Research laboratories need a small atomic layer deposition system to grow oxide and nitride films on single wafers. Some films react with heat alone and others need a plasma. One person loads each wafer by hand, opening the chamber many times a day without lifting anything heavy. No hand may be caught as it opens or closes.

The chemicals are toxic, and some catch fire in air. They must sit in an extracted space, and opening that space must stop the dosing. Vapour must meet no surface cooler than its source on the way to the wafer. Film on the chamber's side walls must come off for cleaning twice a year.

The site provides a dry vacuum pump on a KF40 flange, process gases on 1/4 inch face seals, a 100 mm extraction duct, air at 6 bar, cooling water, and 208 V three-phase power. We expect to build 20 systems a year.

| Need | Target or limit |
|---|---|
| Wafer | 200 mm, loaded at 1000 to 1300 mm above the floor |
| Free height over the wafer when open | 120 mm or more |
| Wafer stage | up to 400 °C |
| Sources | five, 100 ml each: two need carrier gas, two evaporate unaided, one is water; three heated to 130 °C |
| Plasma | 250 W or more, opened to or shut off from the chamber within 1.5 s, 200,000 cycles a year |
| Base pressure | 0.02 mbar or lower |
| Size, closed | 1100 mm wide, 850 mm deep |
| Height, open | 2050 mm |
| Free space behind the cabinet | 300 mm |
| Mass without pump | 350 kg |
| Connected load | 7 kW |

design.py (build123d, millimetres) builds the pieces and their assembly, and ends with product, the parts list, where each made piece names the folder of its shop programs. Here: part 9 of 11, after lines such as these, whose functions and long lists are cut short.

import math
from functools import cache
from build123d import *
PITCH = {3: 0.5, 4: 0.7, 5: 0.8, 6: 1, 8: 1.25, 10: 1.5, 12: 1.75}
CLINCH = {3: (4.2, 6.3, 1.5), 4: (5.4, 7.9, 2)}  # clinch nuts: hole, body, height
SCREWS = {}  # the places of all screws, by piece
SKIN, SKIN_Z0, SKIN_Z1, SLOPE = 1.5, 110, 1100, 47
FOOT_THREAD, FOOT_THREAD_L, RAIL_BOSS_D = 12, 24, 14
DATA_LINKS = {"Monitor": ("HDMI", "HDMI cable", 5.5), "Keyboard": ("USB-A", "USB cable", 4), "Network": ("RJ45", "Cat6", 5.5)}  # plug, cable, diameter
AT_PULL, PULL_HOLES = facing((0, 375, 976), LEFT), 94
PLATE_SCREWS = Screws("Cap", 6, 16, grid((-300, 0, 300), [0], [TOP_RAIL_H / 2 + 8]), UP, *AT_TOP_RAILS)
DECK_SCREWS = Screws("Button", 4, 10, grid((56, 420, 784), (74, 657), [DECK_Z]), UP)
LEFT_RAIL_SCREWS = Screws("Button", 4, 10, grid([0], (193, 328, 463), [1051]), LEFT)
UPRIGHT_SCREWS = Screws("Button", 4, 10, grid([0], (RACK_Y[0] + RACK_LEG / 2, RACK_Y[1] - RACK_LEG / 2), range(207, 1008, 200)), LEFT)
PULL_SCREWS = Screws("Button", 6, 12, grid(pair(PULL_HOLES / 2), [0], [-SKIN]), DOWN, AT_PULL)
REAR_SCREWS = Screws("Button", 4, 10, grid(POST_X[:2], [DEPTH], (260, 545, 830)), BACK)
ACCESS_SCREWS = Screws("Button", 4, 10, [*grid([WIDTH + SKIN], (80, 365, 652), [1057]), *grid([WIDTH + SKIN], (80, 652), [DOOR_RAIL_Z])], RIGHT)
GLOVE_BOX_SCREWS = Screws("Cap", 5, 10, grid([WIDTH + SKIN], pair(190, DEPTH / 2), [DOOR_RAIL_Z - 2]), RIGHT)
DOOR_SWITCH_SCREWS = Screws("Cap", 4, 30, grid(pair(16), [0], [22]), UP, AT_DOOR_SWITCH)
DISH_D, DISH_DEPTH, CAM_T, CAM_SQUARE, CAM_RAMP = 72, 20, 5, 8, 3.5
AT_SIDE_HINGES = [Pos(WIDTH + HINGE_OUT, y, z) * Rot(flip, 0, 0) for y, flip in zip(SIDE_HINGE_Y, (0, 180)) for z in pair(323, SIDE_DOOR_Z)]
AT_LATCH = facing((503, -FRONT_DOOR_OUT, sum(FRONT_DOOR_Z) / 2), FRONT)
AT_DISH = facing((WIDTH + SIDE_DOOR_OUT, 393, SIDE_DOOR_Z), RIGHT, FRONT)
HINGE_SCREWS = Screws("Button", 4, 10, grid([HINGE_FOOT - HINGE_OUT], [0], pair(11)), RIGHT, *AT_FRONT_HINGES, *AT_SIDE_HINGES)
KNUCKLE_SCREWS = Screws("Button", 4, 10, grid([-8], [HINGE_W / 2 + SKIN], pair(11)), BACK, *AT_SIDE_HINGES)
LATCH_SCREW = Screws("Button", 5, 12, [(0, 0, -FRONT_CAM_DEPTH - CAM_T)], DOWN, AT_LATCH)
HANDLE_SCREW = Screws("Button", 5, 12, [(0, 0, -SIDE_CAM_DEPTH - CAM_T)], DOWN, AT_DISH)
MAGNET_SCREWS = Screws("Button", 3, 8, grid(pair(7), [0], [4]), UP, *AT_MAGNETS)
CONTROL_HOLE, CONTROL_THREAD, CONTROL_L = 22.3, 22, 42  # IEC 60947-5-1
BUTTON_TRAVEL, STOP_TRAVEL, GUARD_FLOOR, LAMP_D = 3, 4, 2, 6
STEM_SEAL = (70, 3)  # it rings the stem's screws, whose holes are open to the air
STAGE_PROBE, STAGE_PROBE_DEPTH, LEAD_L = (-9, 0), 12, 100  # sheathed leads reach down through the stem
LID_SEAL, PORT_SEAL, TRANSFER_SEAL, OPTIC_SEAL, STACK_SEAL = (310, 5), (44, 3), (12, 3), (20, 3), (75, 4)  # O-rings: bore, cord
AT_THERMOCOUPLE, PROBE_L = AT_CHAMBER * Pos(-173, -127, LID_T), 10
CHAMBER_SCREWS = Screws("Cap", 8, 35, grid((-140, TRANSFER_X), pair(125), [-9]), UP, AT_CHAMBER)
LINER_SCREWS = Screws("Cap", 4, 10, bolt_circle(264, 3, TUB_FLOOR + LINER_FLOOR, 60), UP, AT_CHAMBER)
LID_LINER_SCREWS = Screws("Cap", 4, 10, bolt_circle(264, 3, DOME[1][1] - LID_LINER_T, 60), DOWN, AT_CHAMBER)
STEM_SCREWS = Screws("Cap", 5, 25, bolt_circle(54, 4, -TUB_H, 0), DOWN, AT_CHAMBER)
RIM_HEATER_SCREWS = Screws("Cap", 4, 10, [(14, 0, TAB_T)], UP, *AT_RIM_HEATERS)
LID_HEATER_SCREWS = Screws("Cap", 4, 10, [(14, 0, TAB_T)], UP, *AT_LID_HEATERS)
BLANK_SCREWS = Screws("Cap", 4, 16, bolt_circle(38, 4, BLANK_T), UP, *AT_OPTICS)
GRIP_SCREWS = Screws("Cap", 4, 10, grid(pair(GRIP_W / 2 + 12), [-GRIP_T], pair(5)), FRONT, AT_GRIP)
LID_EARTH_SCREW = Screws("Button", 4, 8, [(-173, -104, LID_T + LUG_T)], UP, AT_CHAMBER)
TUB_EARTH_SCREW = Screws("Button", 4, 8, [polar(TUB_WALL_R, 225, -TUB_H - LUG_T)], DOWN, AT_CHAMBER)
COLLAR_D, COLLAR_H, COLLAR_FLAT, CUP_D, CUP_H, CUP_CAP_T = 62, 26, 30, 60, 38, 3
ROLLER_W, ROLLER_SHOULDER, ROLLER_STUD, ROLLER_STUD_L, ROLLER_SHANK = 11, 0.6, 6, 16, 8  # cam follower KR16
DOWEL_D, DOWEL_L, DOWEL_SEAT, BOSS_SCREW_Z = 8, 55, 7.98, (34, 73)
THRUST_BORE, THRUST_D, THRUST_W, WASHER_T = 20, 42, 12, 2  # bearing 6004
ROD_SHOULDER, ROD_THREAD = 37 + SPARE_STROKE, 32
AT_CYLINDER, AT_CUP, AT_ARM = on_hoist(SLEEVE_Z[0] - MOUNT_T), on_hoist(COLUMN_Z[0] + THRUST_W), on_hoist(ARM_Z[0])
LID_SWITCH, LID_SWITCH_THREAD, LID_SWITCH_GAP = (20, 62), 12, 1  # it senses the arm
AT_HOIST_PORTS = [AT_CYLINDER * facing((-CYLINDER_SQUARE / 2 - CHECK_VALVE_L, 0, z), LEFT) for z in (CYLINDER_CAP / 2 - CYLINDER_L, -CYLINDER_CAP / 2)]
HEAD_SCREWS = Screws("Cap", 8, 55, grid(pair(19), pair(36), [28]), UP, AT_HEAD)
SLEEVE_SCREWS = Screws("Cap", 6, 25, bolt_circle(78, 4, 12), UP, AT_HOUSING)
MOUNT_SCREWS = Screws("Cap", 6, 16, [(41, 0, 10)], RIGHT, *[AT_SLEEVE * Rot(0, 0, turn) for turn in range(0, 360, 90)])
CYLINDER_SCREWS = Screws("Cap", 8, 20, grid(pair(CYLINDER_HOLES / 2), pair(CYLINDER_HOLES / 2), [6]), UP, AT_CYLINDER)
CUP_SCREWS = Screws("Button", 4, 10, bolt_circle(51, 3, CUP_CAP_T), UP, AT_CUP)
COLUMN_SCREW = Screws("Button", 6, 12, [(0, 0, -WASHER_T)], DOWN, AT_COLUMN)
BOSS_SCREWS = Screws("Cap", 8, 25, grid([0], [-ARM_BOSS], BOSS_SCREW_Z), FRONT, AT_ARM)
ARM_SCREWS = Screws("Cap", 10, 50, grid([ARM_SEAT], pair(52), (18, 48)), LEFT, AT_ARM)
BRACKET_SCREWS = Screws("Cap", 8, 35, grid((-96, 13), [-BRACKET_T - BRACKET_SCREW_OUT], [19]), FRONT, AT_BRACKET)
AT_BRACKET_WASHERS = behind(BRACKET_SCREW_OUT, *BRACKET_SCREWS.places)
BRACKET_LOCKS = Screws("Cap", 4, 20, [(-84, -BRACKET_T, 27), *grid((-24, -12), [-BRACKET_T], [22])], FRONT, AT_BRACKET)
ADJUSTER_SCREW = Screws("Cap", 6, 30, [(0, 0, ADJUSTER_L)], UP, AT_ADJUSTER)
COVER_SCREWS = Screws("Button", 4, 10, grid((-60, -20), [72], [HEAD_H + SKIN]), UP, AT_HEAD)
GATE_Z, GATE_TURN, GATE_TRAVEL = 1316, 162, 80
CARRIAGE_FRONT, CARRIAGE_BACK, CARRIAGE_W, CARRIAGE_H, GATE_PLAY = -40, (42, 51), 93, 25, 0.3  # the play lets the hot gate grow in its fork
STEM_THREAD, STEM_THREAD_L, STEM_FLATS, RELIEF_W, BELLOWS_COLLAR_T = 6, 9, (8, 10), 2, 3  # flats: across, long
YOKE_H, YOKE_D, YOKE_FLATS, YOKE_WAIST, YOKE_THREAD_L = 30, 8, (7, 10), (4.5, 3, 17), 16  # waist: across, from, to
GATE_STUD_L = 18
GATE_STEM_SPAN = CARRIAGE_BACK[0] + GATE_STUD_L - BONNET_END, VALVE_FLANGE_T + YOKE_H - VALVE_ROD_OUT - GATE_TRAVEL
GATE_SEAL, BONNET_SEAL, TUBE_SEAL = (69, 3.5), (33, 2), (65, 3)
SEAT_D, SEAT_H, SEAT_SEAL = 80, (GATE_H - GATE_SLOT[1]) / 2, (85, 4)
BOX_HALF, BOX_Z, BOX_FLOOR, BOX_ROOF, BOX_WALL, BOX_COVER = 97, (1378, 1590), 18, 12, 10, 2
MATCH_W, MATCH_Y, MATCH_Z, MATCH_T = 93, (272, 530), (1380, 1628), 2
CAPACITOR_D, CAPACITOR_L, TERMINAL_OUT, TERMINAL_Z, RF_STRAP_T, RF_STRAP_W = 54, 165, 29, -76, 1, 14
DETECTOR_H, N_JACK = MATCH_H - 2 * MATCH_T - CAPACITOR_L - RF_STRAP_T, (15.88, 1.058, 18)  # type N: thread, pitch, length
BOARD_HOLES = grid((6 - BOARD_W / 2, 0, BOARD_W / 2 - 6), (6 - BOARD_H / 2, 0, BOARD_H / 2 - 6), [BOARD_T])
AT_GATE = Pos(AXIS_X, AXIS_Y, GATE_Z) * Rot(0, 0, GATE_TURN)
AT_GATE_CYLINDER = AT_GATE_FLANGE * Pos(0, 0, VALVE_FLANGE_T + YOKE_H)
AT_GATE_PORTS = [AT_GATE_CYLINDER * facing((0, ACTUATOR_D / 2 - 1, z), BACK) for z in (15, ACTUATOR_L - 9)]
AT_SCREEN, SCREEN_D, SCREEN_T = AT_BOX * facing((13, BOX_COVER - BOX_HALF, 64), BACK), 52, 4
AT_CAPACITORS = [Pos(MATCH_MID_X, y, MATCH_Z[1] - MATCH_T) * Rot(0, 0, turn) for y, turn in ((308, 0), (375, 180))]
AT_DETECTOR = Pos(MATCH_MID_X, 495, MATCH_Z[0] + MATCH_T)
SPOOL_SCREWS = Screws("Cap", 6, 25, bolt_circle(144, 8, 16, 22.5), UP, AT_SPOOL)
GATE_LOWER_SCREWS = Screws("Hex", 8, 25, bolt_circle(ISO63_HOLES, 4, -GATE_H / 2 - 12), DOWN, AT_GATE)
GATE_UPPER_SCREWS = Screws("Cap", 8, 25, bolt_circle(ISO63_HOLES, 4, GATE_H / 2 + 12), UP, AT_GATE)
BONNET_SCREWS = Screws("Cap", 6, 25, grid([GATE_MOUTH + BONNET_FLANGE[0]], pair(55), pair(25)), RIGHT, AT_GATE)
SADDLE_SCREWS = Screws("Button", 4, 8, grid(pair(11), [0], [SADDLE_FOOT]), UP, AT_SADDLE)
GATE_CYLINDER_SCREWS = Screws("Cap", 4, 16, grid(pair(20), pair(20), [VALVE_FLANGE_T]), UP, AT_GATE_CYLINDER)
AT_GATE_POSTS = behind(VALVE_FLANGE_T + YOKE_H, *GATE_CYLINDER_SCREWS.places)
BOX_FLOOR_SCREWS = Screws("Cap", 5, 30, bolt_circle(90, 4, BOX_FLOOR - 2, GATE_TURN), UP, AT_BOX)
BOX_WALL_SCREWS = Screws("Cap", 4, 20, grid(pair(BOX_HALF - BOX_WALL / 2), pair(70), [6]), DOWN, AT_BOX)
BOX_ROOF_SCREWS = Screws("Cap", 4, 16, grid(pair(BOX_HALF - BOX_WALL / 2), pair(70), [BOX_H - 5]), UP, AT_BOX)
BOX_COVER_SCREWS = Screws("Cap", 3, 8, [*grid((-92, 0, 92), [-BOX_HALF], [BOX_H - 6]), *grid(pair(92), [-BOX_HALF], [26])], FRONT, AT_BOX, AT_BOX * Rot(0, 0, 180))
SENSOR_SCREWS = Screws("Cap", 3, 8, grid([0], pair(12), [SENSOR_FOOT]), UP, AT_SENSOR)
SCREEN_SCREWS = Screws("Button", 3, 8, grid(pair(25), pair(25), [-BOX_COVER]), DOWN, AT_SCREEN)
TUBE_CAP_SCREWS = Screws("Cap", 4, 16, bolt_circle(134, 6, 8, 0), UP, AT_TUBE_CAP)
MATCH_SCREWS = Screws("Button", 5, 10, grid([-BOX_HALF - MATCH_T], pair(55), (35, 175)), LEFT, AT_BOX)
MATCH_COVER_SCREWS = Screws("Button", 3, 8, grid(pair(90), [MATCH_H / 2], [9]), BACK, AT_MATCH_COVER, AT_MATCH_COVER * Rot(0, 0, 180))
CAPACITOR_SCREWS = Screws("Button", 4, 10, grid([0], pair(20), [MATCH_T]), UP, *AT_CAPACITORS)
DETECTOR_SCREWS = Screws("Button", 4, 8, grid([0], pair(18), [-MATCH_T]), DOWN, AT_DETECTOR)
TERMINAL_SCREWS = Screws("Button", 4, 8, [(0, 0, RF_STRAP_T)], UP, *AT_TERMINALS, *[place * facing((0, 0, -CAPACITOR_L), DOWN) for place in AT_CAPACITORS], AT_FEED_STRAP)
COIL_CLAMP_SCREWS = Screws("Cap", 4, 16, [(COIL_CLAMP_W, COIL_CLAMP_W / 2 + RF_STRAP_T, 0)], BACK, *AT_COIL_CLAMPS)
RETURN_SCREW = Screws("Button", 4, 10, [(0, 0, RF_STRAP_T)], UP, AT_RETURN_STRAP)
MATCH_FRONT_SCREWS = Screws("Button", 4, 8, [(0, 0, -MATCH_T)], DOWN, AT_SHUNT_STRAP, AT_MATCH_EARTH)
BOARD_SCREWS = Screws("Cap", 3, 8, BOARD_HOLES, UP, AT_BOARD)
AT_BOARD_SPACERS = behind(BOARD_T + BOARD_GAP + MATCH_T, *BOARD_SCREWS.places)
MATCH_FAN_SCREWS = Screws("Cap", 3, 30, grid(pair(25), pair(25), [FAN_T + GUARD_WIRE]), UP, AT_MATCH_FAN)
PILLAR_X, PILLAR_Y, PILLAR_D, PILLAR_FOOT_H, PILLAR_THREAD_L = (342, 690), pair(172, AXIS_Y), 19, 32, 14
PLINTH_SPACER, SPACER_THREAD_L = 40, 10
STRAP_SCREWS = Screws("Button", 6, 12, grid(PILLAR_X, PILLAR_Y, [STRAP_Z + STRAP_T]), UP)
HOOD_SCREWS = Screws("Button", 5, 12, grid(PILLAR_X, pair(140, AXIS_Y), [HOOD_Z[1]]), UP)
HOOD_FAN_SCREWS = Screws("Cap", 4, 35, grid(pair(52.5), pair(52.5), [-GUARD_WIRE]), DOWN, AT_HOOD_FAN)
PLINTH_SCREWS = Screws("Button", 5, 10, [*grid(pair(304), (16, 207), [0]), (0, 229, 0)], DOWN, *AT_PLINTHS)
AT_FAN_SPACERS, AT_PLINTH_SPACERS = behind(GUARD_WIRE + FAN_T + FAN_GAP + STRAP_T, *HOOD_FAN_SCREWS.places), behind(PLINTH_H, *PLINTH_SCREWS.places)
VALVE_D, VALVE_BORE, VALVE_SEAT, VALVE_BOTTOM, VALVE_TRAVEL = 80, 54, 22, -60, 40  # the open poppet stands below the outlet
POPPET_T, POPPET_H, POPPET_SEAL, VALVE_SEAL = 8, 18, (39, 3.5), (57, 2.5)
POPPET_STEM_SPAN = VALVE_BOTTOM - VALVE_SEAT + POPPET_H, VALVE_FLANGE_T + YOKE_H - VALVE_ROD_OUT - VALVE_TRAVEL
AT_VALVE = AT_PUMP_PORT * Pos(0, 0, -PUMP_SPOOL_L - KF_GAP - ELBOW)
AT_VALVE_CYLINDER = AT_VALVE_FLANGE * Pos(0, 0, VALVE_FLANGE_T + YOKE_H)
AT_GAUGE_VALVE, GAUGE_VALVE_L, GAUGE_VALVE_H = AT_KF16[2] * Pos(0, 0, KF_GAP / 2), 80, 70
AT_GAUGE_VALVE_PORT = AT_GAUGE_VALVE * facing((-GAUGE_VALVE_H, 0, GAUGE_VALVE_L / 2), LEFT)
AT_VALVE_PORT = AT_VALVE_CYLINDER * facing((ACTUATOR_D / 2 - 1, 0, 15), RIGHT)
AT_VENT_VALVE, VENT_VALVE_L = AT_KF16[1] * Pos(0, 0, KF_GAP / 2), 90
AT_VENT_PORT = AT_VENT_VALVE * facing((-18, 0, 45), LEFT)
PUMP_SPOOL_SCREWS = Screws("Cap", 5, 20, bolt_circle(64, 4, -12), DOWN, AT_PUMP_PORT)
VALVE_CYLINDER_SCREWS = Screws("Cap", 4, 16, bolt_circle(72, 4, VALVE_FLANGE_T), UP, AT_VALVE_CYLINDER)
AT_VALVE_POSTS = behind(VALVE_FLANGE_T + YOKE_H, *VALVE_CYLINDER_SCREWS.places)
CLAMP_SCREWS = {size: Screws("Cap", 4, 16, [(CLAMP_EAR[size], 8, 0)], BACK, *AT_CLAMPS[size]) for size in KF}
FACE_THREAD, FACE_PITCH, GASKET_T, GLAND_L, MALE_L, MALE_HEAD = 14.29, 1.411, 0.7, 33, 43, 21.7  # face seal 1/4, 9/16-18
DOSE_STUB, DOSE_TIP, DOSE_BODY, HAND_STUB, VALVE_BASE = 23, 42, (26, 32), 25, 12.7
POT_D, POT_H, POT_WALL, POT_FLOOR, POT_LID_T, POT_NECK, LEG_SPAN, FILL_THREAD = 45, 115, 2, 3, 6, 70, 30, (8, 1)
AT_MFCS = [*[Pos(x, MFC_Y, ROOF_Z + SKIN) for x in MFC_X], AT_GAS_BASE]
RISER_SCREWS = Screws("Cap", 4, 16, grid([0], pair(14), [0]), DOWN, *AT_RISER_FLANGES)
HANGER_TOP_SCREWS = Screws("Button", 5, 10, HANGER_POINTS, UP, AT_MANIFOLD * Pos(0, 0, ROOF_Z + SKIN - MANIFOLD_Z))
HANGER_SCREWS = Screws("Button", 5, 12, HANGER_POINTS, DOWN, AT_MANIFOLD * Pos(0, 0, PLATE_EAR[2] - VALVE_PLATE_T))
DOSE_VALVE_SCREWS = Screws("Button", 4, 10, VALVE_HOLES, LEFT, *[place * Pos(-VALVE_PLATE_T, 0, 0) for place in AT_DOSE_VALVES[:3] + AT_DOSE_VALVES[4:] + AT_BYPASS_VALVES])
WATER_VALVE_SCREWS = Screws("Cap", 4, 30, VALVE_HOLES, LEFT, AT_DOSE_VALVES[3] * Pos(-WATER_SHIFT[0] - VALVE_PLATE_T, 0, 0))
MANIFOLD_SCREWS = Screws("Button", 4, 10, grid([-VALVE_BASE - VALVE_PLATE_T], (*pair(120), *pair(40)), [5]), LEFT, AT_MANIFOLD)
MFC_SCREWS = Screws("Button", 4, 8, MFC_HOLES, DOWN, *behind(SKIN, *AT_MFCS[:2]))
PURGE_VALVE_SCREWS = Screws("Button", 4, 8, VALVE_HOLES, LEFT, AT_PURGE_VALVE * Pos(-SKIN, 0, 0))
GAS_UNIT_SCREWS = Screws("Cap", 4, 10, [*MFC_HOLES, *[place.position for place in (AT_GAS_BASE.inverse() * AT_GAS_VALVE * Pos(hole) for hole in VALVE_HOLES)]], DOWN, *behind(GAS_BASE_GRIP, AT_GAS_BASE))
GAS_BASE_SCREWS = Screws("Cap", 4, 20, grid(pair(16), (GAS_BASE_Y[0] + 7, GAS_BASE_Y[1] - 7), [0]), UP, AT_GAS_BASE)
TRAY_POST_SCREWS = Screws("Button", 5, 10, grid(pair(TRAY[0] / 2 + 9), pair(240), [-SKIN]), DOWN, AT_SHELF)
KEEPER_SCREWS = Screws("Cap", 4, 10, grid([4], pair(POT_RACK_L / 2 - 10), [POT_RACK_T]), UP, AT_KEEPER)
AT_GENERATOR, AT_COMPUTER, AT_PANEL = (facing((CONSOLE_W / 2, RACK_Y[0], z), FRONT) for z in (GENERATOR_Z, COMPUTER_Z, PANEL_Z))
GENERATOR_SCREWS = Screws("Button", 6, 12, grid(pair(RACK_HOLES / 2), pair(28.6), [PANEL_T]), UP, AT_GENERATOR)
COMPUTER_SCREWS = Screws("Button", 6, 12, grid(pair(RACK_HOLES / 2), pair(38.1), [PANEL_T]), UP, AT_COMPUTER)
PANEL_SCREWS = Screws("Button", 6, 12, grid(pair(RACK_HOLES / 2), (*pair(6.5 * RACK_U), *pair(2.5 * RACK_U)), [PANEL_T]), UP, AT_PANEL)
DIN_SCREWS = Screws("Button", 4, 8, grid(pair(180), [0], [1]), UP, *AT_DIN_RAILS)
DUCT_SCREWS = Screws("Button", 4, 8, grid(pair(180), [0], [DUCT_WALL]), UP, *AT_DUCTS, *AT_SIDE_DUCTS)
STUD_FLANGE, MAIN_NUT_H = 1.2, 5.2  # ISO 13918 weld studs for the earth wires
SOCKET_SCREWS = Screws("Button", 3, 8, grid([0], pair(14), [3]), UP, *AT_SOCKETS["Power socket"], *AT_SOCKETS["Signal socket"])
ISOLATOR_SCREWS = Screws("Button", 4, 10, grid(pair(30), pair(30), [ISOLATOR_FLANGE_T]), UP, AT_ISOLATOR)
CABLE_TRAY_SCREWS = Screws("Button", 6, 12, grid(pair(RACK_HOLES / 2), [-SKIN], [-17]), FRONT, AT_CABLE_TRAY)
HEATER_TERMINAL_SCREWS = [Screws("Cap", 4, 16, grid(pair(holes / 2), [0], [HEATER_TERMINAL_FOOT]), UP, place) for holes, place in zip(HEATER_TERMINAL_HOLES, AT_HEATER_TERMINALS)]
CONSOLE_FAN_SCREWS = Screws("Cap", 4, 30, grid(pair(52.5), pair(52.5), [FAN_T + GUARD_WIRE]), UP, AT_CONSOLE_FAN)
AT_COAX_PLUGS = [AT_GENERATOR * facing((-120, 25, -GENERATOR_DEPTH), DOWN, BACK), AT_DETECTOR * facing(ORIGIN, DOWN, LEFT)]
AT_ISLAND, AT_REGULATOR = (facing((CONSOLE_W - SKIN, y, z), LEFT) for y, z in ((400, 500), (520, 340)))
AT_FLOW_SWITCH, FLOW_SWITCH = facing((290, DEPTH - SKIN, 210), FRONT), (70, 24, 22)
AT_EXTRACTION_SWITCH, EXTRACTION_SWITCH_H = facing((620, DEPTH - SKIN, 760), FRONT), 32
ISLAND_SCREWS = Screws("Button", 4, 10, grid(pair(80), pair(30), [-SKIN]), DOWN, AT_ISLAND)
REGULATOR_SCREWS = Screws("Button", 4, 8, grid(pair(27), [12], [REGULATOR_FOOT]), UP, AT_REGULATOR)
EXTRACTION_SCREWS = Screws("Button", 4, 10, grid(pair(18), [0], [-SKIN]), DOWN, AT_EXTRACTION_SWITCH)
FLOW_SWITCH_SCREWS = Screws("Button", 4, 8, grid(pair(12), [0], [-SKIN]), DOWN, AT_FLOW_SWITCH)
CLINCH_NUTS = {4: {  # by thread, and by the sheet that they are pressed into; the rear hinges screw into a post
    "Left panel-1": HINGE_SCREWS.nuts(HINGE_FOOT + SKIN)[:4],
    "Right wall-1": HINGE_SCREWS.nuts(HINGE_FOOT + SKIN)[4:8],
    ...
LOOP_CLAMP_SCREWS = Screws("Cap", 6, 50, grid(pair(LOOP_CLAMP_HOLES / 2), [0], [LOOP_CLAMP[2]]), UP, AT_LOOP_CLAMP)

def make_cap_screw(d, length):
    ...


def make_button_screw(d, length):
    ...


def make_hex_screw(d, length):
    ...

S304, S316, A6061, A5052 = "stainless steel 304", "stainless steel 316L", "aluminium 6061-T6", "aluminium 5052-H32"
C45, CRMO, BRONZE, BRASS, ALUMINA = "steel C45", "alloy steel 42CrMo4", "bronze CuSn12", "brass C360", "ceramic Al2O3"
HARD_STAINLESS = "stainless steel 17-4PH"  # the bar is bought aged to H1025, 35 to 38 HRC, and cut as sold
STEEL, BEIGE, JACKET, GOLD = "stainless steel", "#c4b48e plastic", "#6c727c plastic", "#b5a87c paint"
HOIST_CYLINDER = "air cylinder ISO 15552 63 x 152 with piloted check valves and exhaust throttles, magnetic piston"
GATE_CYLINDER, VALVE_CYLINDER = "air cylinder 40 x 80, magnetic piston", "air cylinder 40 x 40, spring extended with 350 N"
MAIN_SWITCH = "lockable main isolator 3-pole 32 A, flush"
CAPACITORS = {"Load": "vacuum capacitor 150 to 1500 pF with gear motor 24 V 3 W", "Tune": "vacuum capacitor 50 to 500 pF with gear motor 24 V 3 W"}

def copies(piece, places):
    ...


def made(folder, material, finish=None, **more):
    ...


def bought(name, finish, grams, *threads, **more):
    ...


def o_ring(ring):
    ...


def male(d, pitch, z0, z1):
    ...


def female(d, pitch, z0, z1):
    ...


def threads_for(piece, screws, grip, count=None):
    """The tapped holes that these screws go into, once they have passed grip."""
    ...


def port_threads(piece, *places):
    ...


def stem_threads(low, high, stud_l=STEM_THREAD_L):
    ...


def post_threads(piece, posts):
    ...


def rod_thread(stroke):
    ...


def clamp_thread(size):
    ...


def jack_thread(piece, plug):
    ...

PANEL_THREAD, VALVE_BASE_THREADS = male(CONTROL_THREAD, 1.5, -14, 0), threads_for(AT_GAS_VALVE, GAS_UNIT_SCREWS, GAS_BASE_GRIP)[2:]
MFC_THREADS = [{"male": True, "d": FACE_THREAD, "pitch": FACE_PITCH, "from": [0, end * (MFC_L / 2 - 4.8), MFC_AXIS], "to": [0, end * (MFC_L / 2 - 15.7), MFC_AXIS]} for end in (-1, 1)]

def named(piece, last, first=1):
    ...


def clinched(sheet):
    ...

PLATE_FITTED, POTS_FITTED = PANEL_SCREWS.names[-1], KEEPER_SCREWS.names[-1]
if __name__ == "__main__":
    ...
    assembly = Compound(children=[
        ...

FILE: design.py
        # screws
        *copies(make_button_screw(3, 8), SCREWS["Button screw M3x8"]),  # Button screw M3x8
        *copies(make_button_screw(4, 8), SCREWS["Button screw M4x8"]),  # Button screw M4x8
        *copies(make_button_screw(4, 10), SCREWS["Button screw M4x10"]),  # Button screw M4x10
        *copies(make_button_screw(5, 10), SCREWS["Button screw M5x10"]),  # Button screw M5x10
        *copies(make_button_screw(5, 12), SCREWS["Button screw M5x12"]),  # Button screw M5x12
        *copies(make_button_screw(6, 12), SCREWS["Button screw M6x12"]),  # Button screw M6x12
        *copies(make_cap_screw(3, 8), SCREWS["Cap screw M3x8"]),  # Cap screw M3x8
        *copies(make_cap_screw(3, 30), SCREWS["Cap screw M3x30"]),  # Cap screw M3x30
        *copies(make_cap_screw(4, 10), SCREWS["Cap screw M4x10"]),  # Cap screw M4x10
        *copies(make_cap_screw(4, 16), SCREWS["Cap screw M4x16"]),  # Cap screw M4x16
        *copies(make_cap_screw(4, 20), SCREWS["Cap screw M4x20"]),  # Cap screw M4x20
        *copies(make_cap_screw(4, 30), SCREWS["Cap screw M4x30"]),  # Cap screw M4x30
        *copies(make_cap_screw(4, 35), SCREWS["Cap screw M4x35"]),  # Cap screw M4x35
        *copies(make_cap_screw(5, 10), SCREWS["Cap screw M5x10"]),  # Cap screw M5x10
        *copies(make_cap_screw(5, 20), SCREWS["Cap screw M5x20"]),  # Cap screw M5x20
        *copies(make_cap_screw(5, 25), SCREWS["Cap screw M5x25"]),  # Cap screw M5x25
        *copies(make_cap_screw(5, 30), SCREWS["Cap screw M5x30"]),  # Cap screw M5x30
        *copies(make_cap_screw(6, 16), SCREWS["Cap screw M6x16"]),  # Cap screw M6x16
        *copies(make_cap_screw(6, 25), SCREWS["Cap screw M6x25"]),  # Cap screw M6x25
        *copies(make_cap_screw(6, 30), SCREWS["Cap screw M6x30"]),  # Cap screw M6x30
        *copies(make_cap_screw(6, 50), SCREWS["Cap screw M6x50"]),  # Cap screw M6x50
        *copies(make_cap_screw(8, 20), SCREWS["Cap screw M8x20"]),  # Cap screw M8x20
        *copies(make_cap_screw(8, 25), SCREWS["Cap screw M8x25"]),  # Cap screw M8x25
        *copies(make_cap_screw(8, 35), SCREWS["Cap screw M8x35"]),  # Cap screw M8x35
        *copies(make_cap_screw(8, 55), SCREWS["Cap screw M8x55"]),  # Cap screw M8x55
        *copies(make_cap_screw(10, 50), SCREWS["Cap screw M10x50"]),  # Cap screw M10x50
        *copies(make_hex_screw(8, 25), SCREWS["Hex screw M8x25"]),  # Hex screw M8x25
    ])

    product = {
        "name": "Open-load plasma atomic layer deposition system",
        "yearly": 20,
        "pieces": {
            "Base rail": made("base_rail", S304),
            "Base side rail": made("base_side_rail", S304),
            "Base middle rail": made("base_middle_rail", S304),
            "Foot boss": made("foot_boss", S304, threads=[female(FOOT_THREAD, PITCH[FOOT_THREAD], 0, FOOT_THREAD_L)]),
            "Foot": bought("levelling foot 60, M12", "black plastic", 160, male(12, 1.75, 38, 100)),
            "Foot nut": {"bought": "ISO4032 M12"},
            "Post": made("post", S304),
            "Corner post": made("corner_post", S304),
            "Rear post": made("rear_post", S304),
            "Hinge post": made("hinge_post", S304),
            "Top rail": made("top_rail", S304),
            "Rail boss": made("rail_boss", S304),
            "Left rail": made("left_rail", S304),
            "Right rail": made("right_rail", S304),
            "Door rail": made("door_rail", S304),
            "Rack upright A": made("rack_upright_a", S304),
            "Rack upright B": made("rack_upright_b", S304),
            "Rack runner": made("rack_runner", S304),
            "Baseplate": made("baseplate", A6061),
            "Left panel": made("left_panel", S304),
            "Partition": made("partition", S304),
            "Fascia": made("fascia", S304),
            "Cabinet front": made("cabinet_front", S304),
            "Recess": made("recess", S304),
            "Right wall": made("right_wall", S304),
            "Mullion rib": made("mullion_rib", S304),
            "Access panel": made("access_panel", S304),
            "Rear wall": made("rear_wall", S304),
            "Extraction spigot": made("extraction_spigot", S304),
            "Rear panel": made("rear_panel", S304),
            "Mains panel": made("mains_panel", S304),
            "Services panel": made("services_panel", S304),
            "Console floor": made("console_floor", S304),
            "Cabinet floor": made("cabinet_floor", S304),
            "Cabinet roof": made("cabinet_roof", S304),
            "Deck": made("deck", S304),
            "Plinth half": made("plinth_half", S304),
            "Plinth spacer": bought("hexagon spacer M5 x 40, male and female, stainless", STEEL, 17, male(5, PITCH[5], -SPACER_THREAD_L, 0),
                                    female(5, PITCH[5], PLINTH_SPACER - SPACER_THREAD_L, PLINTH_SPACER)),
            "Hood wrap": made("hood_wrap", S304),
            "Hood top": made("hood_top", S304),
            "Hood pad": made("hood_pad", S304),
            "Pull handle": bought("bridge handle 94, M6", "black plastic", 45, *threads_for(AT_PULL, PULL_SCREWS, SKIN)),
            "Mains gland": bought("cable gland M25", "grey plastic", 25, male(25, 1.5, -14, 0)),
            "Gland nut": bought("gland lock nut M25", "grey plastic", 4, female(25, 1.5, 0, 6)),
            "Bulkhead union": bought("bulkhead union 6, M12", STEEL, 35, male(12, 1, -14, 0)),
            "Pump socket": bought("panel socket M12, 4-pole, with leads", "nickel", 20, male(12, 1, -14, 0)),
            **{f"{name} socket": bought(f"panel coupler {by}, M22", "black plastic", 18, PANEL_THREAD) for name, (by, *_) in DATA_LINKS.items()},
            "Elbow union": bought("bulkhead elbow union 6, M12", STEEL, 45, male(12, 1, -14, 0)),
            "Lock nut M12": bought("panel nut M12 x 1", STEEL, 3, female(12, 1, 0, 3)),
            "Door stud": bought("self-clinching flush stud M5 x 8", STEEL, 1.3, material=S304),
            "Main earth stud": bought("weld stud ISO 13918 M6 x 16", STEEL, 3.5, male(6, PITCH[6], STUD_FLANGE, 16), material=S304),
            "Main earth nut": {"bought": "ISO4032 M6"},
            "Earth stud": bought("weld stud ISO 13918 M4 x 10", STEEL, 1, male(4, PITCH[4], STUD_FLANGE, 10), material=S304),
            "Earth nut": {"bought": "ISO4032 M4"},
            "Front door": made("front_door", S304),
            "Side door front": made("side_door_front", S304),
            "Side door rear": made("side_door_rear", S304),
            "Door lip": made("door_lip", S304),
            "Front seal": made("front_seal", "foam", "black rubber"),
            "Side seal": made("side_seal", "foam", "black rubber"),
            "Hinge base": bought("cabinet hinge 32, frame part", "zinc steel", 20),
            **{f"Clinch nut M{d}": {"bought": f"CLINCH M{d}"} for d in CLINCH},
            "Hinge knuckle": bought("cabinet hinge 32, door part", "black paint", 30, *threads_for(AT_SIDE_HINGES[0], KNUCKLE_SCREWS, SKIN, 2)),
            "Hinge pin": {"bought": "ISO2338 4x32"},
            "Door pin": {"bought": "ISO2338 4x20"},
            "Hinge eye": made("hinge_eye", S304),
            "Latch body": bought("quarter-turn latch with wing knob", "black plastic", 25, male(CONTROL_THREAD, 1.5, -30, 0)),
            "Latch knob": bought("quarter-turn latch with wing knob", "black plastic", 25, *threads_for(AT_LATCH, LATCH_SCREW, 0.2)),
            "Latch cam": made("latch_cam", S304),
            "Handle dish": bought("recessed quarter-turn handle 86", "black plastic", 45, male(DISH_D, 2, -DISH_DEPTH, 0)),
            "Handle bar": bought("recessed quarter-turn handle 86", "black plastic", 35, *threads_for(AT_DISH, HANDLE_SCREW, 0.2)),
            "Handle nut": bought("ring nut M72 x 2", "black plastic", 10, female(DISH_D, 2, 0, 6)),
            "Handle cam": made("handle_cam", S304),
            "Door switch": bought("coded magnetic interlock switch for two doors, both in series, 24 V, range 15, M8 socket", STEEL, 110),
            "Door magnet": bought("coded magnet for interlock", STEEL, 18),
            "Fascia overlay": made("fascia_overlay", "PC", "#a9a9b8 plastic"),
            "Recess overlay": made("recess_overlay", "PC", "#a9a9b8 plastic"),
            "Button body": bought("push button 22, 24 V", "chrome", 40, male(CONTROL_THREAD, 1.5, -14, GUARD_FLOOR)),
            "Button cap": bought("push button 22, 24 V", "#2a66c0 plastic", 4),
            "Button collar": made("button_collar", A6061),
            "Selector body": bought("selector switch 22, 24 V", "chrome", 40, PANEL_THREAD),
            "Selector knob": bought("selector switch 22, 24 V", "black plastic", 6),
            "Orange knob": bought("selector switch 22, 24 V", "#f59a1c plastic", 6),
            "Key switch": bought("key switch 22, 24 V", "dark grey plastic", 55, PANEL_THREAD),
            "Key": bought("key switch 22, 24 V", "black plastic", 14),
            "Key ring": bought("split ring 25", STEEL, 1),
            "Spare key": bought("spare key", "black plastic", 8),
            "Stop body": bought("emergency stop button 22, latching", "black plastic", 55, male(CONTROL_THREAD, 1.5, -14, GUARD_FLOOR)),
            "Stop head": bought("emergency stop button 22, latching", "#dc3426 plastic", 15),
            "Stop guard": bought("guard for emergency stop", "#f0cc10 plastic", 18),
            "Panel nut": bought("panel nut M22 x 1.5", "zinc steel", 6, female(CONTROL_THREAD, 1.5, 0, 5)),
            "Power lamp": bought("indicator LED 24 V 0.5 W, yellow", "#f0b428 plastic", 3, male(LAMP_D, 1, -16, 0)),
            "System lamp": bought("indicator LED 24 V 0.5 W, green", "#2e5a32 plastic", 3, male(LAMP_D, 1, -16, 0)),
            "Nut M6": {"bought": "ISO4032 M6"},
            "Toggle switch": bought("toggle switch M12, 24 V", "chrome", 20, male(12, 1, -10, 0)),
            "Chamber spacer": made("chamber_spacer", "PEEK", BEIGE),
            "Lower chamber": made("lower_chamber", A6061),
            "Inner chamber": made("inner_chamber", A6061),
            "Stage plate": made("stage_plate", A6061),
            "Stage element": bought("mineral-insulated heater 208 V 1500 W", STEEL, 220),  # wire in magnesia in a stainless sheath; its cold ends get seals and leads after the furnace
            "Stage thermocouple": bought("screw-in thermocouple K, M4, duplex, 100 shaft", STEEL, 15, male(4, PITCH[4], 0, STAGE_PROBE_DEPTH)),
            "Stage cap": made("stage_cap", A6061),
            "Stage stem": made("stage_stem", A6061),
            "Wafer": bought("silicon wafer 200", "dark grey plastic", 53, prop=True),
            "Stem seal": o_ring(STEM_SEAL),
            "Port seal": o_ring(PORT_SEAL),
            "Cartridge heater": bought("cartridge heater 10 x 300, 208 V 500 W", STEEL, 130),
            "Lid": made("lid", A6061),
            "Lid liner": made("lid_liner", A6061),
            "Duct plug": made("duct_plug", A6061),
            "Locating pin": made("locating_pin", S304),
            "Locating bush": made("locating_bush", "PEEK", BEIGE),
            "Lid seal": o_ring(LID_SEAL),
            "Transfer seal": o_ring(TRANSFER_SEAL),
            "Port blank": made("port_blank", S316),
            "Optic seal": o_ring(OPTIC_SEAL),
            "Thermocouple": bought("screw-in thermocouple K, M6, duplex", STEEL, 7, male(6, PITCH[6], -PROBE_L, 0)),
            "Lid grip": made("lid_grip", A5052),
            "Hoist head": made("hoist_head", A6061, threads=[{"male": False, "d": 8, "pitch": 1, "from": [*LID_SWITCH, 0], "to": [*LID_SWITCH, LID_SWITCH_THREAD]}]),
            "Hoist cover": made("hoist_cover", S304),
            "Cable tube": made("cable_tube", A6061),
            "Edge ring": bought("edge ring for tube 54 x 3", "black rubber", 5, material="rubber EPDM"),
            "Cable bush": made("cable_bush", "PTFE", "white plastic"),
            "Umbilical anchor": made("umbilical_anchor", S304),
            "Umbilical clamp": bought("hose and cable clamp DIN 3015 with rubber insert 21, half", "black plastic", 16),
            "Bush housing": made("bush_housing", A6061),
            "Column bush": made("column_bush", BRONZE),
            "Column wiper": bought("metal-cased rod wiper 30 x 38 x 5", "black rubber", 6, material="rubber PU"),
            "Grease nipple": bought("grease nipple DIN 71412 M6", "zinc steel", 3, male(6, PITCH[6], -5.5, 0)),
            "Lid switch": bought("inductive proximity switch M8 x 1, 24 V, range 2 on all metals", STEEL, 18, male(8, 1, -20, 30)),
            "Lid switch nut": {"bought": "ISO4035 M8x1"},
            "Cam sleeve": made("cam_sleeve", CRMO, "blackened steel"),
            "Cylinder mount": made("cylinder_mount", A6061),
            "Hoist cylinder": bought(HOIST_CYLINDER, "aluminium", 2300, *threads_for(AT_CYLINDER, CYLINDER_SCREWS, 6), *port_threads(AT_CYLINDER, *AT_HOIST_PORTS)),
            "Hoist piston": bought(HOIST_CYLINDER, STEEL, 800, male(16, 1.5, ROD_SHOULDER, ROD_SHOULDER + ROD_THREAD)),
            "Hoist reed switch": bought("reed switch 24 V with slot clip", "black plastic", 3),
            "Air fitting 6": bought("push-in fitting 6, M5", "nickel", 5, male(5, PITCH[5], -4, 0)),
            "Air fitting 4": bought("push-in fitting 4, M5", "nickel", 3.5, male(5, PITCH[5], -4, 0)),
            "Rod nut": {"bought": "ISO4035 M16x1.5"},
            "Bearing cup": made("bearing_cup", S304, threads=[female(16, 1.5, -CUP_H, -THRUST_W - 3)]),
            "Bearing cap": made("bearing_cap", S304),
            "Swing bearing outer": {"bought": "BEARING 6004"},
            "Swing bearing inner": {"bought": "BEARING 6004"},
            "Column": made("column", C45, "chrome"),
            "Column washer": made("column_washer", S304),
            "Cam collar": made("cam_collar", S304),
            "Cam roller": bought("stud cam follower KR16, M6", STEEL, 19, male(ROLLER_STUD, PITCH[ROLLER_STUD], -ROLLER_STUD_L, -ROLLER_SHANK)),
            "Column dowel": {"bought": f"ISO2338 {DOWEL_D}x{DOWEL_L}"},
            "Hoist arm": made("hoist_arm", A6061),
            "Arm insulator": made("arm_insulator", "PEEK", BEIGE),
            "Guide bracket": made("guide_bracket", S304),
            "Guide roller": {"bought": "BEARING 626"},
            "Guide pin": {"bought": "ISO2338 6x14"},
            "Adjuster sleeve": made("adjuster_sleeve", S304),
            "Bracket washer": {"bought": "ISO7089 M8", "finish": STEEL},
            "Bracket nut": {"bought": "ISO4032 M8", "finish": STEEL},
            "Lid spool": made("lid_spool", S316),
            "Stack seal": o_ring(STACK_SEAL),
            "Seat seal": o_ring(SEAT_SEAL),
            "Gate body": made("gate_body", A6061),
            "Gate bonnet": made("gate_bonnet", A6061, threads=post_threads(AT_GATE, AT_GATE_POSTS)),
            "Mouth seal": bought("O-ring FKM 92 x 2, laid oblong", "black rubber", 2, material="rubber FKM"),
            "Gate carriage": made("gate_carriage", HARD_STAINLESS, threads=[{"male": False, "d": 6, "pitch": 1, "from": [CARRIAGE_BACK[1], 0, 0], "to": [CARRIAGE_BACK[0], 0, 0]}]),
            "Gate": made("gate", A6061),
            "Gate pin": {"bought": "ISO2338 5x16", "finish": STEEL},
            "Gate roller": bought("hybrid ball bearing 625, stainless, dry for vacuum, 250 C", STEEL, 4.5),
            "Gate axle": made("gate_axle", S316),
            "Gate wheel": bought("hybrid ball bearing 6803, stainless, dry for vacuum, 250 C", STEEL, 7.5),
            "Yoke post": made("yoke_post", S304, threads=[male(4, PITCH[4], -YOKE_THREAD_L, 0)]),
            "Gate spring": made("gate_spring", S304),
            "Gate seal": o_ring(GATE_SEAL),
            "Gate stem": made("gate_stem", S316, threads=stem_threads(*GATE_STEM_SPAN, GATE_STUD_L)),
            "Stem lock nut": {"bought": "ISO4032 M6", "material": S316},  # silver-plated, as it runs dry
            "Bellows collar": made("bellows_collar", S316),
            "Gate bellows": made("gate_bellows", HARD_STAINLESS),
            "Gate flange": made("gate_flange", S316),
            "Bonnet seal": o_ring(BONNET_SEAL),
            "Gate cylinder": bought(GATE_CYLINDER, "aluminium", 420, *port_threads(AT_GATE_CYLINDER, *AT_GATE_PORTS)),
            "Gate piston": bought(GATE_CYLINDER, STEEL, 150, rod_thread(GATE_TRAVEL)),
            "Gate reed switch": bought("reed switch 24 V with band clip 46", "black plastic", 9),
            "Valve jacket": bought("heating jacket 208 V 200 W with thermocouple and thermostat", JACKET, 900, material="foam"),
            "Source flange": made("source_flange", A6061),
            "Source insulator": made("source_insulator", "PEEK", BEIGE),
            "Source floor": made("source_floor", A6061, GOLD),
            "Source wall": made("source_wall", A6061),
            "Source feed wall": made("source_feed_wall", A6061),
            "Source roof": made("source_roof", A6061),
            "Source front cover": made("source_front_cover", A5052),
            "Source rear cover": made("source_rear_cover", A5052),
            "Source screen": bought("screening vent 60, wire mesh in a tapped frame", "dark grey paint", 25, *threads_for(AT_SCREEN, SCREEN_SCREWS, BOX_COVER)),
            "Plasma sensor": bought("photodiode plasma sensor 24 V", STEEL, 20),
            "Plasma tube": made("plasma_tube", ALUMINA, "white plastic"),
            "Tube seal": o_ring(TUBE_SEAL),
            "Tube cap": made("tube_cap", S316),
            "Coil": made("coil", "copper"),
            "Coil bush": made("coil_bush", "PTFE", "white plastic"),
            "Coil clamp": made("coil_clamp", BRASS),
            "Coil elbow": bought("push-in elbow 6, PVDF, for water", "white plastic", 5, material="PVDF"),
            "Detector": bought("RF magnitude and phase detector 13.56 MHz, N jack", "aluminium", 190, *threads_for(AT_DETECTOR, DETECTOR_SCREWS, MATCH_T),
                               *threads_for(AT_DETECTOR, TERMINAL_SCREWS, RF_STRAP_T)[4:], jack_thread(AT_DETECTOR, AT_COAX_PLUGS[1])),
            "Feed strap": made("feed_strap", "copper"),
            "Coil strap": made("coil_strap", "copper"),
            "Shunt strap": made("shunt_strap", "copper"),
            "Return strap": made("return_strap", "copper"),
            "Match grommet": bought("grommet 20 x 14", "black rubber", 1.5, material="rubber EPDM"),
            "Match case": made("match_case", A5052, GOLD),
            "Match cover": made("match_cover", A5052, GOLD),
            **{f"{name} capacitor": bought(unit, "copper", 750, *threads_for(AT_CAPACITORS[0], CAPACITOR_SCREWS, MATCH_T, 2),
                                           *threads_for(AT_CAPACITORS[0], TERMINAL_SCREWS, RF_STRAP_T)[0:3:2]) for name, unit in CAPACITORS.items()},
            **{f"{name} capacitor shaft": bought(unit, "black plastic", 15) for name, unit in CAPACITORS.items()},
            "Match board": made("match_board", "FR4", "#1d5a36 plastic"),
            "Tie mount": bought("adhesive cable tie mount 19", "white plastic", 0.7),
            "Tie saddle": bought("screw-on cable tie mount 32 x 14, 240 C", BEIGE, 2.7, material="PEEK"),
            "Board spacer": {"bought": "STANDOFF M3x12"},
            "Match fan": bought("fan 60, 24 V 2 W", "black plastic", 60),
            "Match fan guard": bought("wire finger guard 60", "chrome", 8),
            "Pillar foot": made("pillar_foot", "PEEK", BEIGE),
            "Hood pillar": made("hood_pillar", S304),
            "Pillar stud": bought("stud DIN 976 M8 x 60, stainless", STEEL, 19, male(8, PITCH[8], 0, PILLAR_FOOT_H + 2 * PILLAR_THREAD_L)),
            "Hood strap": made("hood_strap", S304),
            "Fan strap": made("fan_strap", S304),
            "Fan spacer": {"bought": "STANDOFF M4x8", "finish": STEEL},
            "Hood fan": bought("fan 120, 24 V 5 W", "black plastic", 180),
            "Hood fan guard": bought("wire finger guard 120", "chrome", 35),
            "Pump spool": made("pump_spool", S316),
            "Gauge stub": made("gauge_stub", S316),

            "Centring ring 16": bought("KF16 centring ring with FKM O-ring", STEEL, 6),
            "Clamp half 16": bought("KF16 bolted clamp, half", "aluminium", 18, clamp_thread(16)),
            "Gauge valve": bought("pneumatic in-line bellows valve KF16, spring shut", STEEL, 320, *port_threads(AT_GAUGE_VALVE, AT_GAUGE_VALVE_PORT)),
            "Cold cathode gauge": bought("cold-cathode and Pirani gauge KF16, to 1000 mbar, with high-voltage enable, 24 V 2 W", "grey paint", 700),
            "Vent valve": bought("nitrogen vent valve KF16, 24 V 3 W", STEEL, 300, *port_threads(AT_VENT_VALVE, AT_VENT_PORT)),
            "Vacuum switch": bought("vacuum switch KF16, 24 V", STEEL, 180),
            "Capacitance gauge": bought("heated capacitance gauge 1 Torr KF16, 24 V 12 W", "#b03028 paint", 650),
            "Centring ring 40": bought("KF40 centring ring with FKM O-ring", STEEL, 16),
            "Clamp half 40": bought("KF40 bolted clamp, half", "aluminium", 35, clamp_thread(40)),
            "Valve body": made("valve_body", S316, threads=post_threads(AT_VALVE, AT_VALVE_POSTS)),
            "Pump line jacket": bought("heating jacket for valve and spool, 208 V 80 W with thermocouple and thermostat", JACKET, 210, material="silicone"),
            "Pump line jacket cover": bought("insulating half with straps for pump line jacket", JACKET, 160, material="silicone"),
            "Valve outlet": made("valve_outlet", S316),
            "Poppet": made("poppet", S316, threads=[female(STEM_THREAD, PITCH[STEM_THREAD], -POPPET_H, STEM_THREAD_L + 2 - POPPET_H)]),
            "Poppet stem": made("poppet_stem", S316, threads=stem_threads(*POPPET_STEM_SPAN)),
            "Poppet seal": o_ring(POPPET_SEAL),
            "Valve bellows": made("valve_bellows", S316),
            "Valve seal": o_ring(VALVE_SEAL),
            "Valve flange": made("valve_flange", S316),
            "Valve cylinder": bought(VALVE_CYLINDER, "aluminium", 480, *port_threads(AT_VALVE_CYLINDER, AT_VALVE_PORT)),
            "Valve piston": bought(VALVE_CYLINDER, STEEL, 115, rod_thread(VALVE_TRAVEL)),
            "Trap end": made("trap_end", S316),
            "Trap cap": made("trap_cap", S316),
            "Trap shell": made("trap_shell", S316),
            "Trap baffle": made("trap_baffle", S316),
            "Manifold": made("manifold", S316),
            "Carrier tee": made("carrier_tee", S316),
            "Water block": made("water_block", S316),
            "Valve spacer": made("valve_spacer", A6061),
            "Valve plate": made("valve_plate", A5052),
            "Manifold heater": bought("silicone heater mat 208 V 350 W with duplex thermocouple and thermostat", "#b5502a plastic", 140, material="silicone"),
            "Manifold plug": made("manifold_plug", S316),
            "Manifold hanger": made("manifold_hanger", S304),
            "Dose valve": bought("pneumatic diaphragm valve 1/4, spring shut, 200 C", "#e4e4e0 paint", 330, male(FACE_THREAD, FACE_PITCH, 4.8 - DOSE_TIP, 15.7 - DOSE_TIP),
                                 *VALVE_BASE_THREADS, material=S316),
            "Bypass valve": bought("pneumatic diaphragm valve 1/4, weld stubs, spring shut, 200 C", "#e4e4e0 paint", 310, *VALVE_BASE_THREADS, material=S316),
            "Face seal body": bought("face seal 1/4 male, weld stub", STEEL, 25, male(FACE_THREAD, FACE_PITCH, -15.7, -4.8), material=S316),
            "Face seal gasket": bought("face seal 1/4 gasket, nickel, in its retainer clip", STEEL, 0.8),
            "Face seal gland": bought("face seal 1/4 gland", STEEL, 12, material=S316),
            "Face seal nut": bought("face seal 1/4 female nut", STEEL, 27, female(FACE_THREAD, FACE_PITCH, -12.7, 0)),
            "Face seal cap": bought("face seal 1/4 blanking cap", STEEL, 30, female(FACE_THREAD, FACE_PITCH, -12, 0)),
            "Hand valve": bought("manual diaphragm valve 1/4", STEEL, 170, material=S316),
            "Handwheel": bought("manual diaphragm valve 1/4", "#0f8fd8 plastic", 25),
            "Pot": made("pot", S316),
            "Bubbler lid": made("bubbler_lid", S316),
            "Fill plug": bought("sealing plug M8 x 1", "blackened steel", 35, male(*FILL_THREAD, -10, 0)),
            "Dip leg": made("dip_leg", S316),
            "Outlet leg": made("outlet_leg", S316),
            "Pot lid": made("pot_lid", S316),
            "Pot neck": made("pot_neck", S316),
            "Bubbler jacket": bought("heating jacket for bubbler and valve, 208 V 100 W with thermocouple and thermostat", JACKET, 110, material="silicone"),
            "Bubbler jacket cover": bought("insulating half with straps for bubbler jacket", JACKET, 75, material="silicone"),
            "Pot jacket": bought("heating jacket for pot and valve, 208 V 100 W with thermocouple and thermostat", JACKET, 100, material="silicone"),
            "Pot jacket cover": bought("insulating half with straps for pot jacket", JACKET, 65, material="silicone"),
            "Foot jacket": bought("heating jacket for two fittings, 208 V 40 W with thermocouple and thermostat", JACKET, 42, material="silicone"),
            "Foot jacket cover": bought("insulating half with straps for fitting jacket", JACKET, 30, material="silicone"),
            "Riser flange": made("riser_flange", S316),
            "Riser": made("riser", S316),
            "Riser jacket": bought("heating jacket for 1/4 tube, 208 V 25 W with thermocouple and thermostat", JACKET, 30, material="silicone"),
            "Riser jacket cover": bought("insulating half with straps for tube jacket", JACKET, 20, material="silicone"),
            "Carrier header": made("carrier_header", S316),
            "Carrier feed": made("carrier_feed", S316),
            "Purge line": made("purge_line", S316),
            "Flow controller": bought("mass flow controller 200 sccm, metal sealed, shut without power, 24 V 4 W", "light grey paint", 900, *threads_for(AT_MFCS[0], MFC_SCREWS, SKIN, 2), *MFC_THREADS),
            "Gas base": made("gas_base", A6061),
            "Tray shelf": made("tray_shelf", S304),
            "Shelf leg": made("shelf_leg", S304),
            "Tray post": made("tray_post", S304),
            "Drip tray": made("drip_tray", S304),
            "Tray end": made("tray_end", S304),
            "Pot rack": made("pot_rack", S304),
            "Pot keeper": made("pot_keeper", S304),
            "RF generator": bought("RF generator 13.56 MHz 300 W out, 208 V 700 W, 3U", "light grey paint", 11000, jack_thread(AT_GENERATOR, AT_COAX_PLUGS[0])),
            "Computer": bought("rack computer 208 V 150 W, 2U", "black paint", 5500),
            "Isolator": bought(MAIN_SWITCH, "#f0cc10 plastic", 200),
            "Isolator knob": bought(MAIN_SWITCH, "#c0281e plastic", 25),
            "Console fan": bought("fan 120, 24 V 5 W", "black plastic", 180),
            "Console fan guard": bought("wire finger guard 120", "chrome", 35),
            "Cable tray": made("cable_tray", S304),
            "Heater terminal": bought("shrouded terminal block 7-way, pitch 5, with bridges, 400 V 20 A, 200 C", "black plastic", 70),
            "Long heater terminal": bought("shrouded terminal block 13-way, pitch 5, with bridges, 400 V 20 A, 200 C", "black plastic", 120),
            "Mounting plate": made("mounting_plate", A5052),
            "DIN rail": bought("top-hat rail 35 x 7.5 x 400", "zinc steel", 140),
            "Wire duct": bought("slotted wiring duct 40 x 60 x 400", "grey plastic", 92, material="PVC"),
            "Side duct": bought("slotted wiring duct 25 x 60 x 550", "grey plastic", 100, material="PVC"),
            "Wire duct lid": bought("lid for wiring duct 40 x 400", "grey plastic", 31, material="PVC"),
            "Side duct lid": bought("lid for wiring duct 25 x 550", "grey plastic", 31, material="PVC"),
            "Main breaker": bought("circuit breaker 3-pole 20 A with residual-current trip 30 mA, rail clip", "white plastic", 450),
            "Breaker": bought("circuit breaker 2-pole 10 A, rail clip", "white plastic", 120),
            "Contactor": bought("contactor 3-pole 25 A, coil 24 V, rail clip", "grey plastic", 480),
            "Safety relay": bought("two-channel safety relay 24 V for stop, guard or two-hand control, rail clip", "#f0cc10 plastic", 190),
            "Reset button": bought("reset button module 24 V, rail clip", "#2a66c0 plastic", 70),
            "Power supply": bought("power supply 208 V to 24 V 120 W, rail clip", "aluminium", 600),
            "DC breaker": bought("electronic circuit breaker 24 V 4 A, rail clip", "grey plastic", 65),
            "Controller": bought("programmable controller 24 V 10 W, rail clip", "dark grey plastic", 420),
            "Input module": bought("thermocouple and analogue module, 8 channels, 24 V, RS-485, rail clip", "dark grey plastic", 180),
            "Heater relay": bought("solid-state relay 240 V 20 A, rail clip", "black plastic", 220),
            "Twin heater relay": bought("two-channel solid-state relay 240 V 2 x 6 A, rail clip", "black plastic", 220),
            "Temperature limiter": bought("safety temperature limiter 24 V, two contacts, rail clip", "grey plastic", 160),
            "Terminal": bought("distribution terminal block 6-way, rail clip", "grey plastic", 45),
            "Earth terminal": bought("earth terminal block 6-way, rail clip", "#7ab428 plastic", 60),
            "Power socket": bought("panel socket Mega-Fit 2x4 with spring terminals", "black plastic", 30),
            "Signal socket": bought("panel socket Micro-Fit 2x12 with spring terminals and supply bridges", "#3c8c50 plastic", 35),
            "Panel grommet": bought("grommet 20 x 14 for 3 sheet", "black rubber", 1.8, material="rubber EPDM"),
            "Partition grommet": bought("split grommet 25 x 18 for 1.5 sheet", "black rubber", 2, material="rubber EPDM"),
            "Roof grommet": bought("split grommet 10 x 6 for 1.5 sheet", "black rubber", 0.5, material="rubber EPDM"),
            "Coax plug": bought("type N elbow plug for RG400", "nickel", 45, female(*N_JACK[:2], 8, N_JACK[2])),
            "Valve island": bought("solenoid valve island, 17 valves 24 V 1 W, three supply zones, exhaust throttles", "aluminium", 1450, *threads_for(AT_ISLAND, ISLAND_SCREWS, SKIN)),
            "Regulator": bought("air filter regulator with wall bracket, 5.5 bar, push-in 6", "aluminium", 210),
            "Flow switch": bought("water flow switch 0.5 l/min with two push-in ports 6, 24 V", "black plastic", 90, *threads_for(AT_FLOW_SWITCH, FLOW_SWITCH_SCREWS, SKIN)),
            "Extraction switch": bought("differential pressure switch 50 Pa, 24 V", "light grey plastic", 70, *threads_for(AT_EXTRACTION_SWITCH, EXTRACTION_SCREWS, SKIN)),
            **{name: {"bought": name.replace("Cap screw", "ISO4762").replace("Button screw", "ISO7380").replace("Hex screw", "ISO4017"), "finish": STEEL} for name in SCREWS},
        },
        "bodies": {
            "frame": ["Base middle rail-1"],
            "lid": ["Hood wrap-1", "Hood top-1", *named("Hood pad", 4), "Cartridge heater-3", "Cartridge heater-4", "Lid-1", "Lid liner-1", *LID_LINER_SCREWS.names, *named("Duct plug", 2), "Lid seal-1", "Locating pin-1",
                    *named("Transfer seal", 2), *named("Yoke post", 4), *named("Port blank", 2), *named("Optic seal", 2), "Thermocouple-1", "Lid grip-1", "Swing bearing inner-1", "Column-1",
                    "Column washer-1", *named("Air fitting 4", 2), *named("Gate reed switch", 2), *named("Pillar stud", 4), *COLUMN_SCREW.names, *LID_EARTH_SCREW.names,
                    "Cam collar-1", "Cam roller-1", "Hoist arm-1", "Arm insulator-1", "Lid spool-1", *named("Stack seal", 2), "Seat seal-1", "Source insulator-1", "Gate body-1", "Gate bonnet-1",
                    "Mouth seal-1", "Gate bellows-1", "Gate flange-1", "Bonnet seal-1", "Gate cylinder-1", "Valve jacket-1", "Source flange-1", "Source floor-1",
                    "Source wall-1", "Source feed wall-1", "Source roof-1", "Source front cover-1", "Source rear cover-1", "Plasma sensor-1", "Plasma tube-1",
                    *named("Tube seal", 2), "Tube cap-1", "Coil-1", *named("Coil bush", 2), "Match case-1", "Match cover-1", "Load capacitor-1", "Tune capacitor-1", "Match board-1",
                    "Tie saddle-1", *SADDLE_SCREWS.names, *clinched("Match cover-1"), *clinched("Source front cover-1"),
                    *named("Tie mount", 3), "Coax plug-2", *named("Board spacer", len(BOARD_HOLES)), "Match fan-1", *named("Pillar foot", 4), *named("Hood pillar", 4), "Hood strap-1", "Fan strap-1",
                    *named("Fan spacer", 4), "Hood fan-1", "Face seal body-9", "Face seal gasket-20", "Face seal gland-20", "Face seal nut-20", *LID_HEATER_SCREWS.names,
                    *BLANK_SCREWS.names, *GRIP_SCREWS.names, *named("Column dowel", 2), *BOSS_SCREWS.names, *ARM_SCREWS.names, *SPOOL_SCREWS.names, *GATE_LOWER_SCREWS.names,
                    *GATE_UPPER_SCREWS.names, *BONNET_SCREWS.names, *GATE_CYLINDER_SCREWS.names, *BOX_FLOOR_SCREWS.names, *BOX_WALL_SCREWS.names, *BOX_ROOF_SCREWS.names,
                    *BOX_COVER_SCREWS.names, *SENSOR_SCREWS.names, *TUBE_CAP_SCREWS.names, *MATCH_SCREWS.names, *MATCH_COVER_SCREWS.names, *CAPACITOR_SCREWS.names,
                    *BOARD_SCREWS.names, *MATCH_FAN_SCREWS.names, *STRAP_SCREWS.names, *HOOD_SCREWS.names, *HOOD_FAN_SCREWS.names,
                    *named("Coil clamp", 2), *named("Coil elbow", 2), "Detector-1", "Feed strap-1", "Coil strap-1", "Shunt strap-1", "Return strap-1", "Match grommet-1",
                    "Match fan guard-1", "Hood fan guard-1", *named("Elbow union", 2), *named("Lock nut M12", 8, 7), "Earth nut-9", *clinched("Shunt strap-1"),
                    *DETECTOR_SCREWS.names, *TERMINAL_SCREWS.names, *COIL_CLAMP_SCREWS.names, *RETURN_SCREW.names, *MATCH_FRONT_SCREWS.names,
                    "Source screen-1", *SCREEN_SCREWS.names, "Heater terminal-1", *HEATER_TERMINAL_SCREWS[0].names],
            "front door": ["Front door-1", "Door stud-1", *named("Hinge eye", 2), "Latch body-1", "Panel nut-9", "Earth stud-5", "Earth nut-5"],
            "front leaf": ["Side door front-1", "Door lip-1", "Hinge knuckle-1", "Hinge knuckle-2", "Door magnet-1", *KNUCKLE_SCREWS.names[:4],
                    *MAGNET_SCREWS.names[:2], "Earth stud-6", "Earth nut-6"],
            "rear leaf": ["Side door rear-1", "Hinge knuckle-3", "Hinge knuckle-4", "Handle dish-1", "Handle nut-1", "Door magnet-2", *KNUCKLE_SCREWS.names[4:],
                    *MAGNET_SCREWS.names[2:], "Earth stud-7", "Earth nut-7"],
            "front latch": ["Latch knob-1", "Latch cam-1", *LATCH_SCREW.names],
            "side latch": ["Handle bar-1", "Handle cam-1", *HANDLE_SCREW.names],
            "left button": ["Button cap-1"],
            "right button": ["Button cap-2"],
            "hoist selector": ["Selector knob-1"],
            "mode selector": ["Orange knob-1"],
            "stop button": ["Stop head-1"],
            "isolator": ["Isolator knob-1"],
            "ram": ["Hoist piston-1", "Rod nut-1", "Bearing cup-1", "Bearing cap-1", "Swing bearing outer-1", *CUP_SCREWS.names],
            "gate": ["Gate carriage-1", *named("Gate axle", 4), *named("Gate wheel", 4), *named("Gate spring", 2), "Gate stem-1", "Stem lock nut-1", "Bellows collar-1", "Gate piston-1"],
            "gate plate": ["Gate-1", *named("Gate pin", 6), *named("Gate roller", 6), "Gate seal-1"],
            "load capacitor": ["Load capacitor shaft-1"],
            "tune capacitor": ["Tune capacitor shaft-1"],
            "poppet": ["Poppet-1", "Poppet stem-1", "Poppet seal-1", "Valve piston-1"],
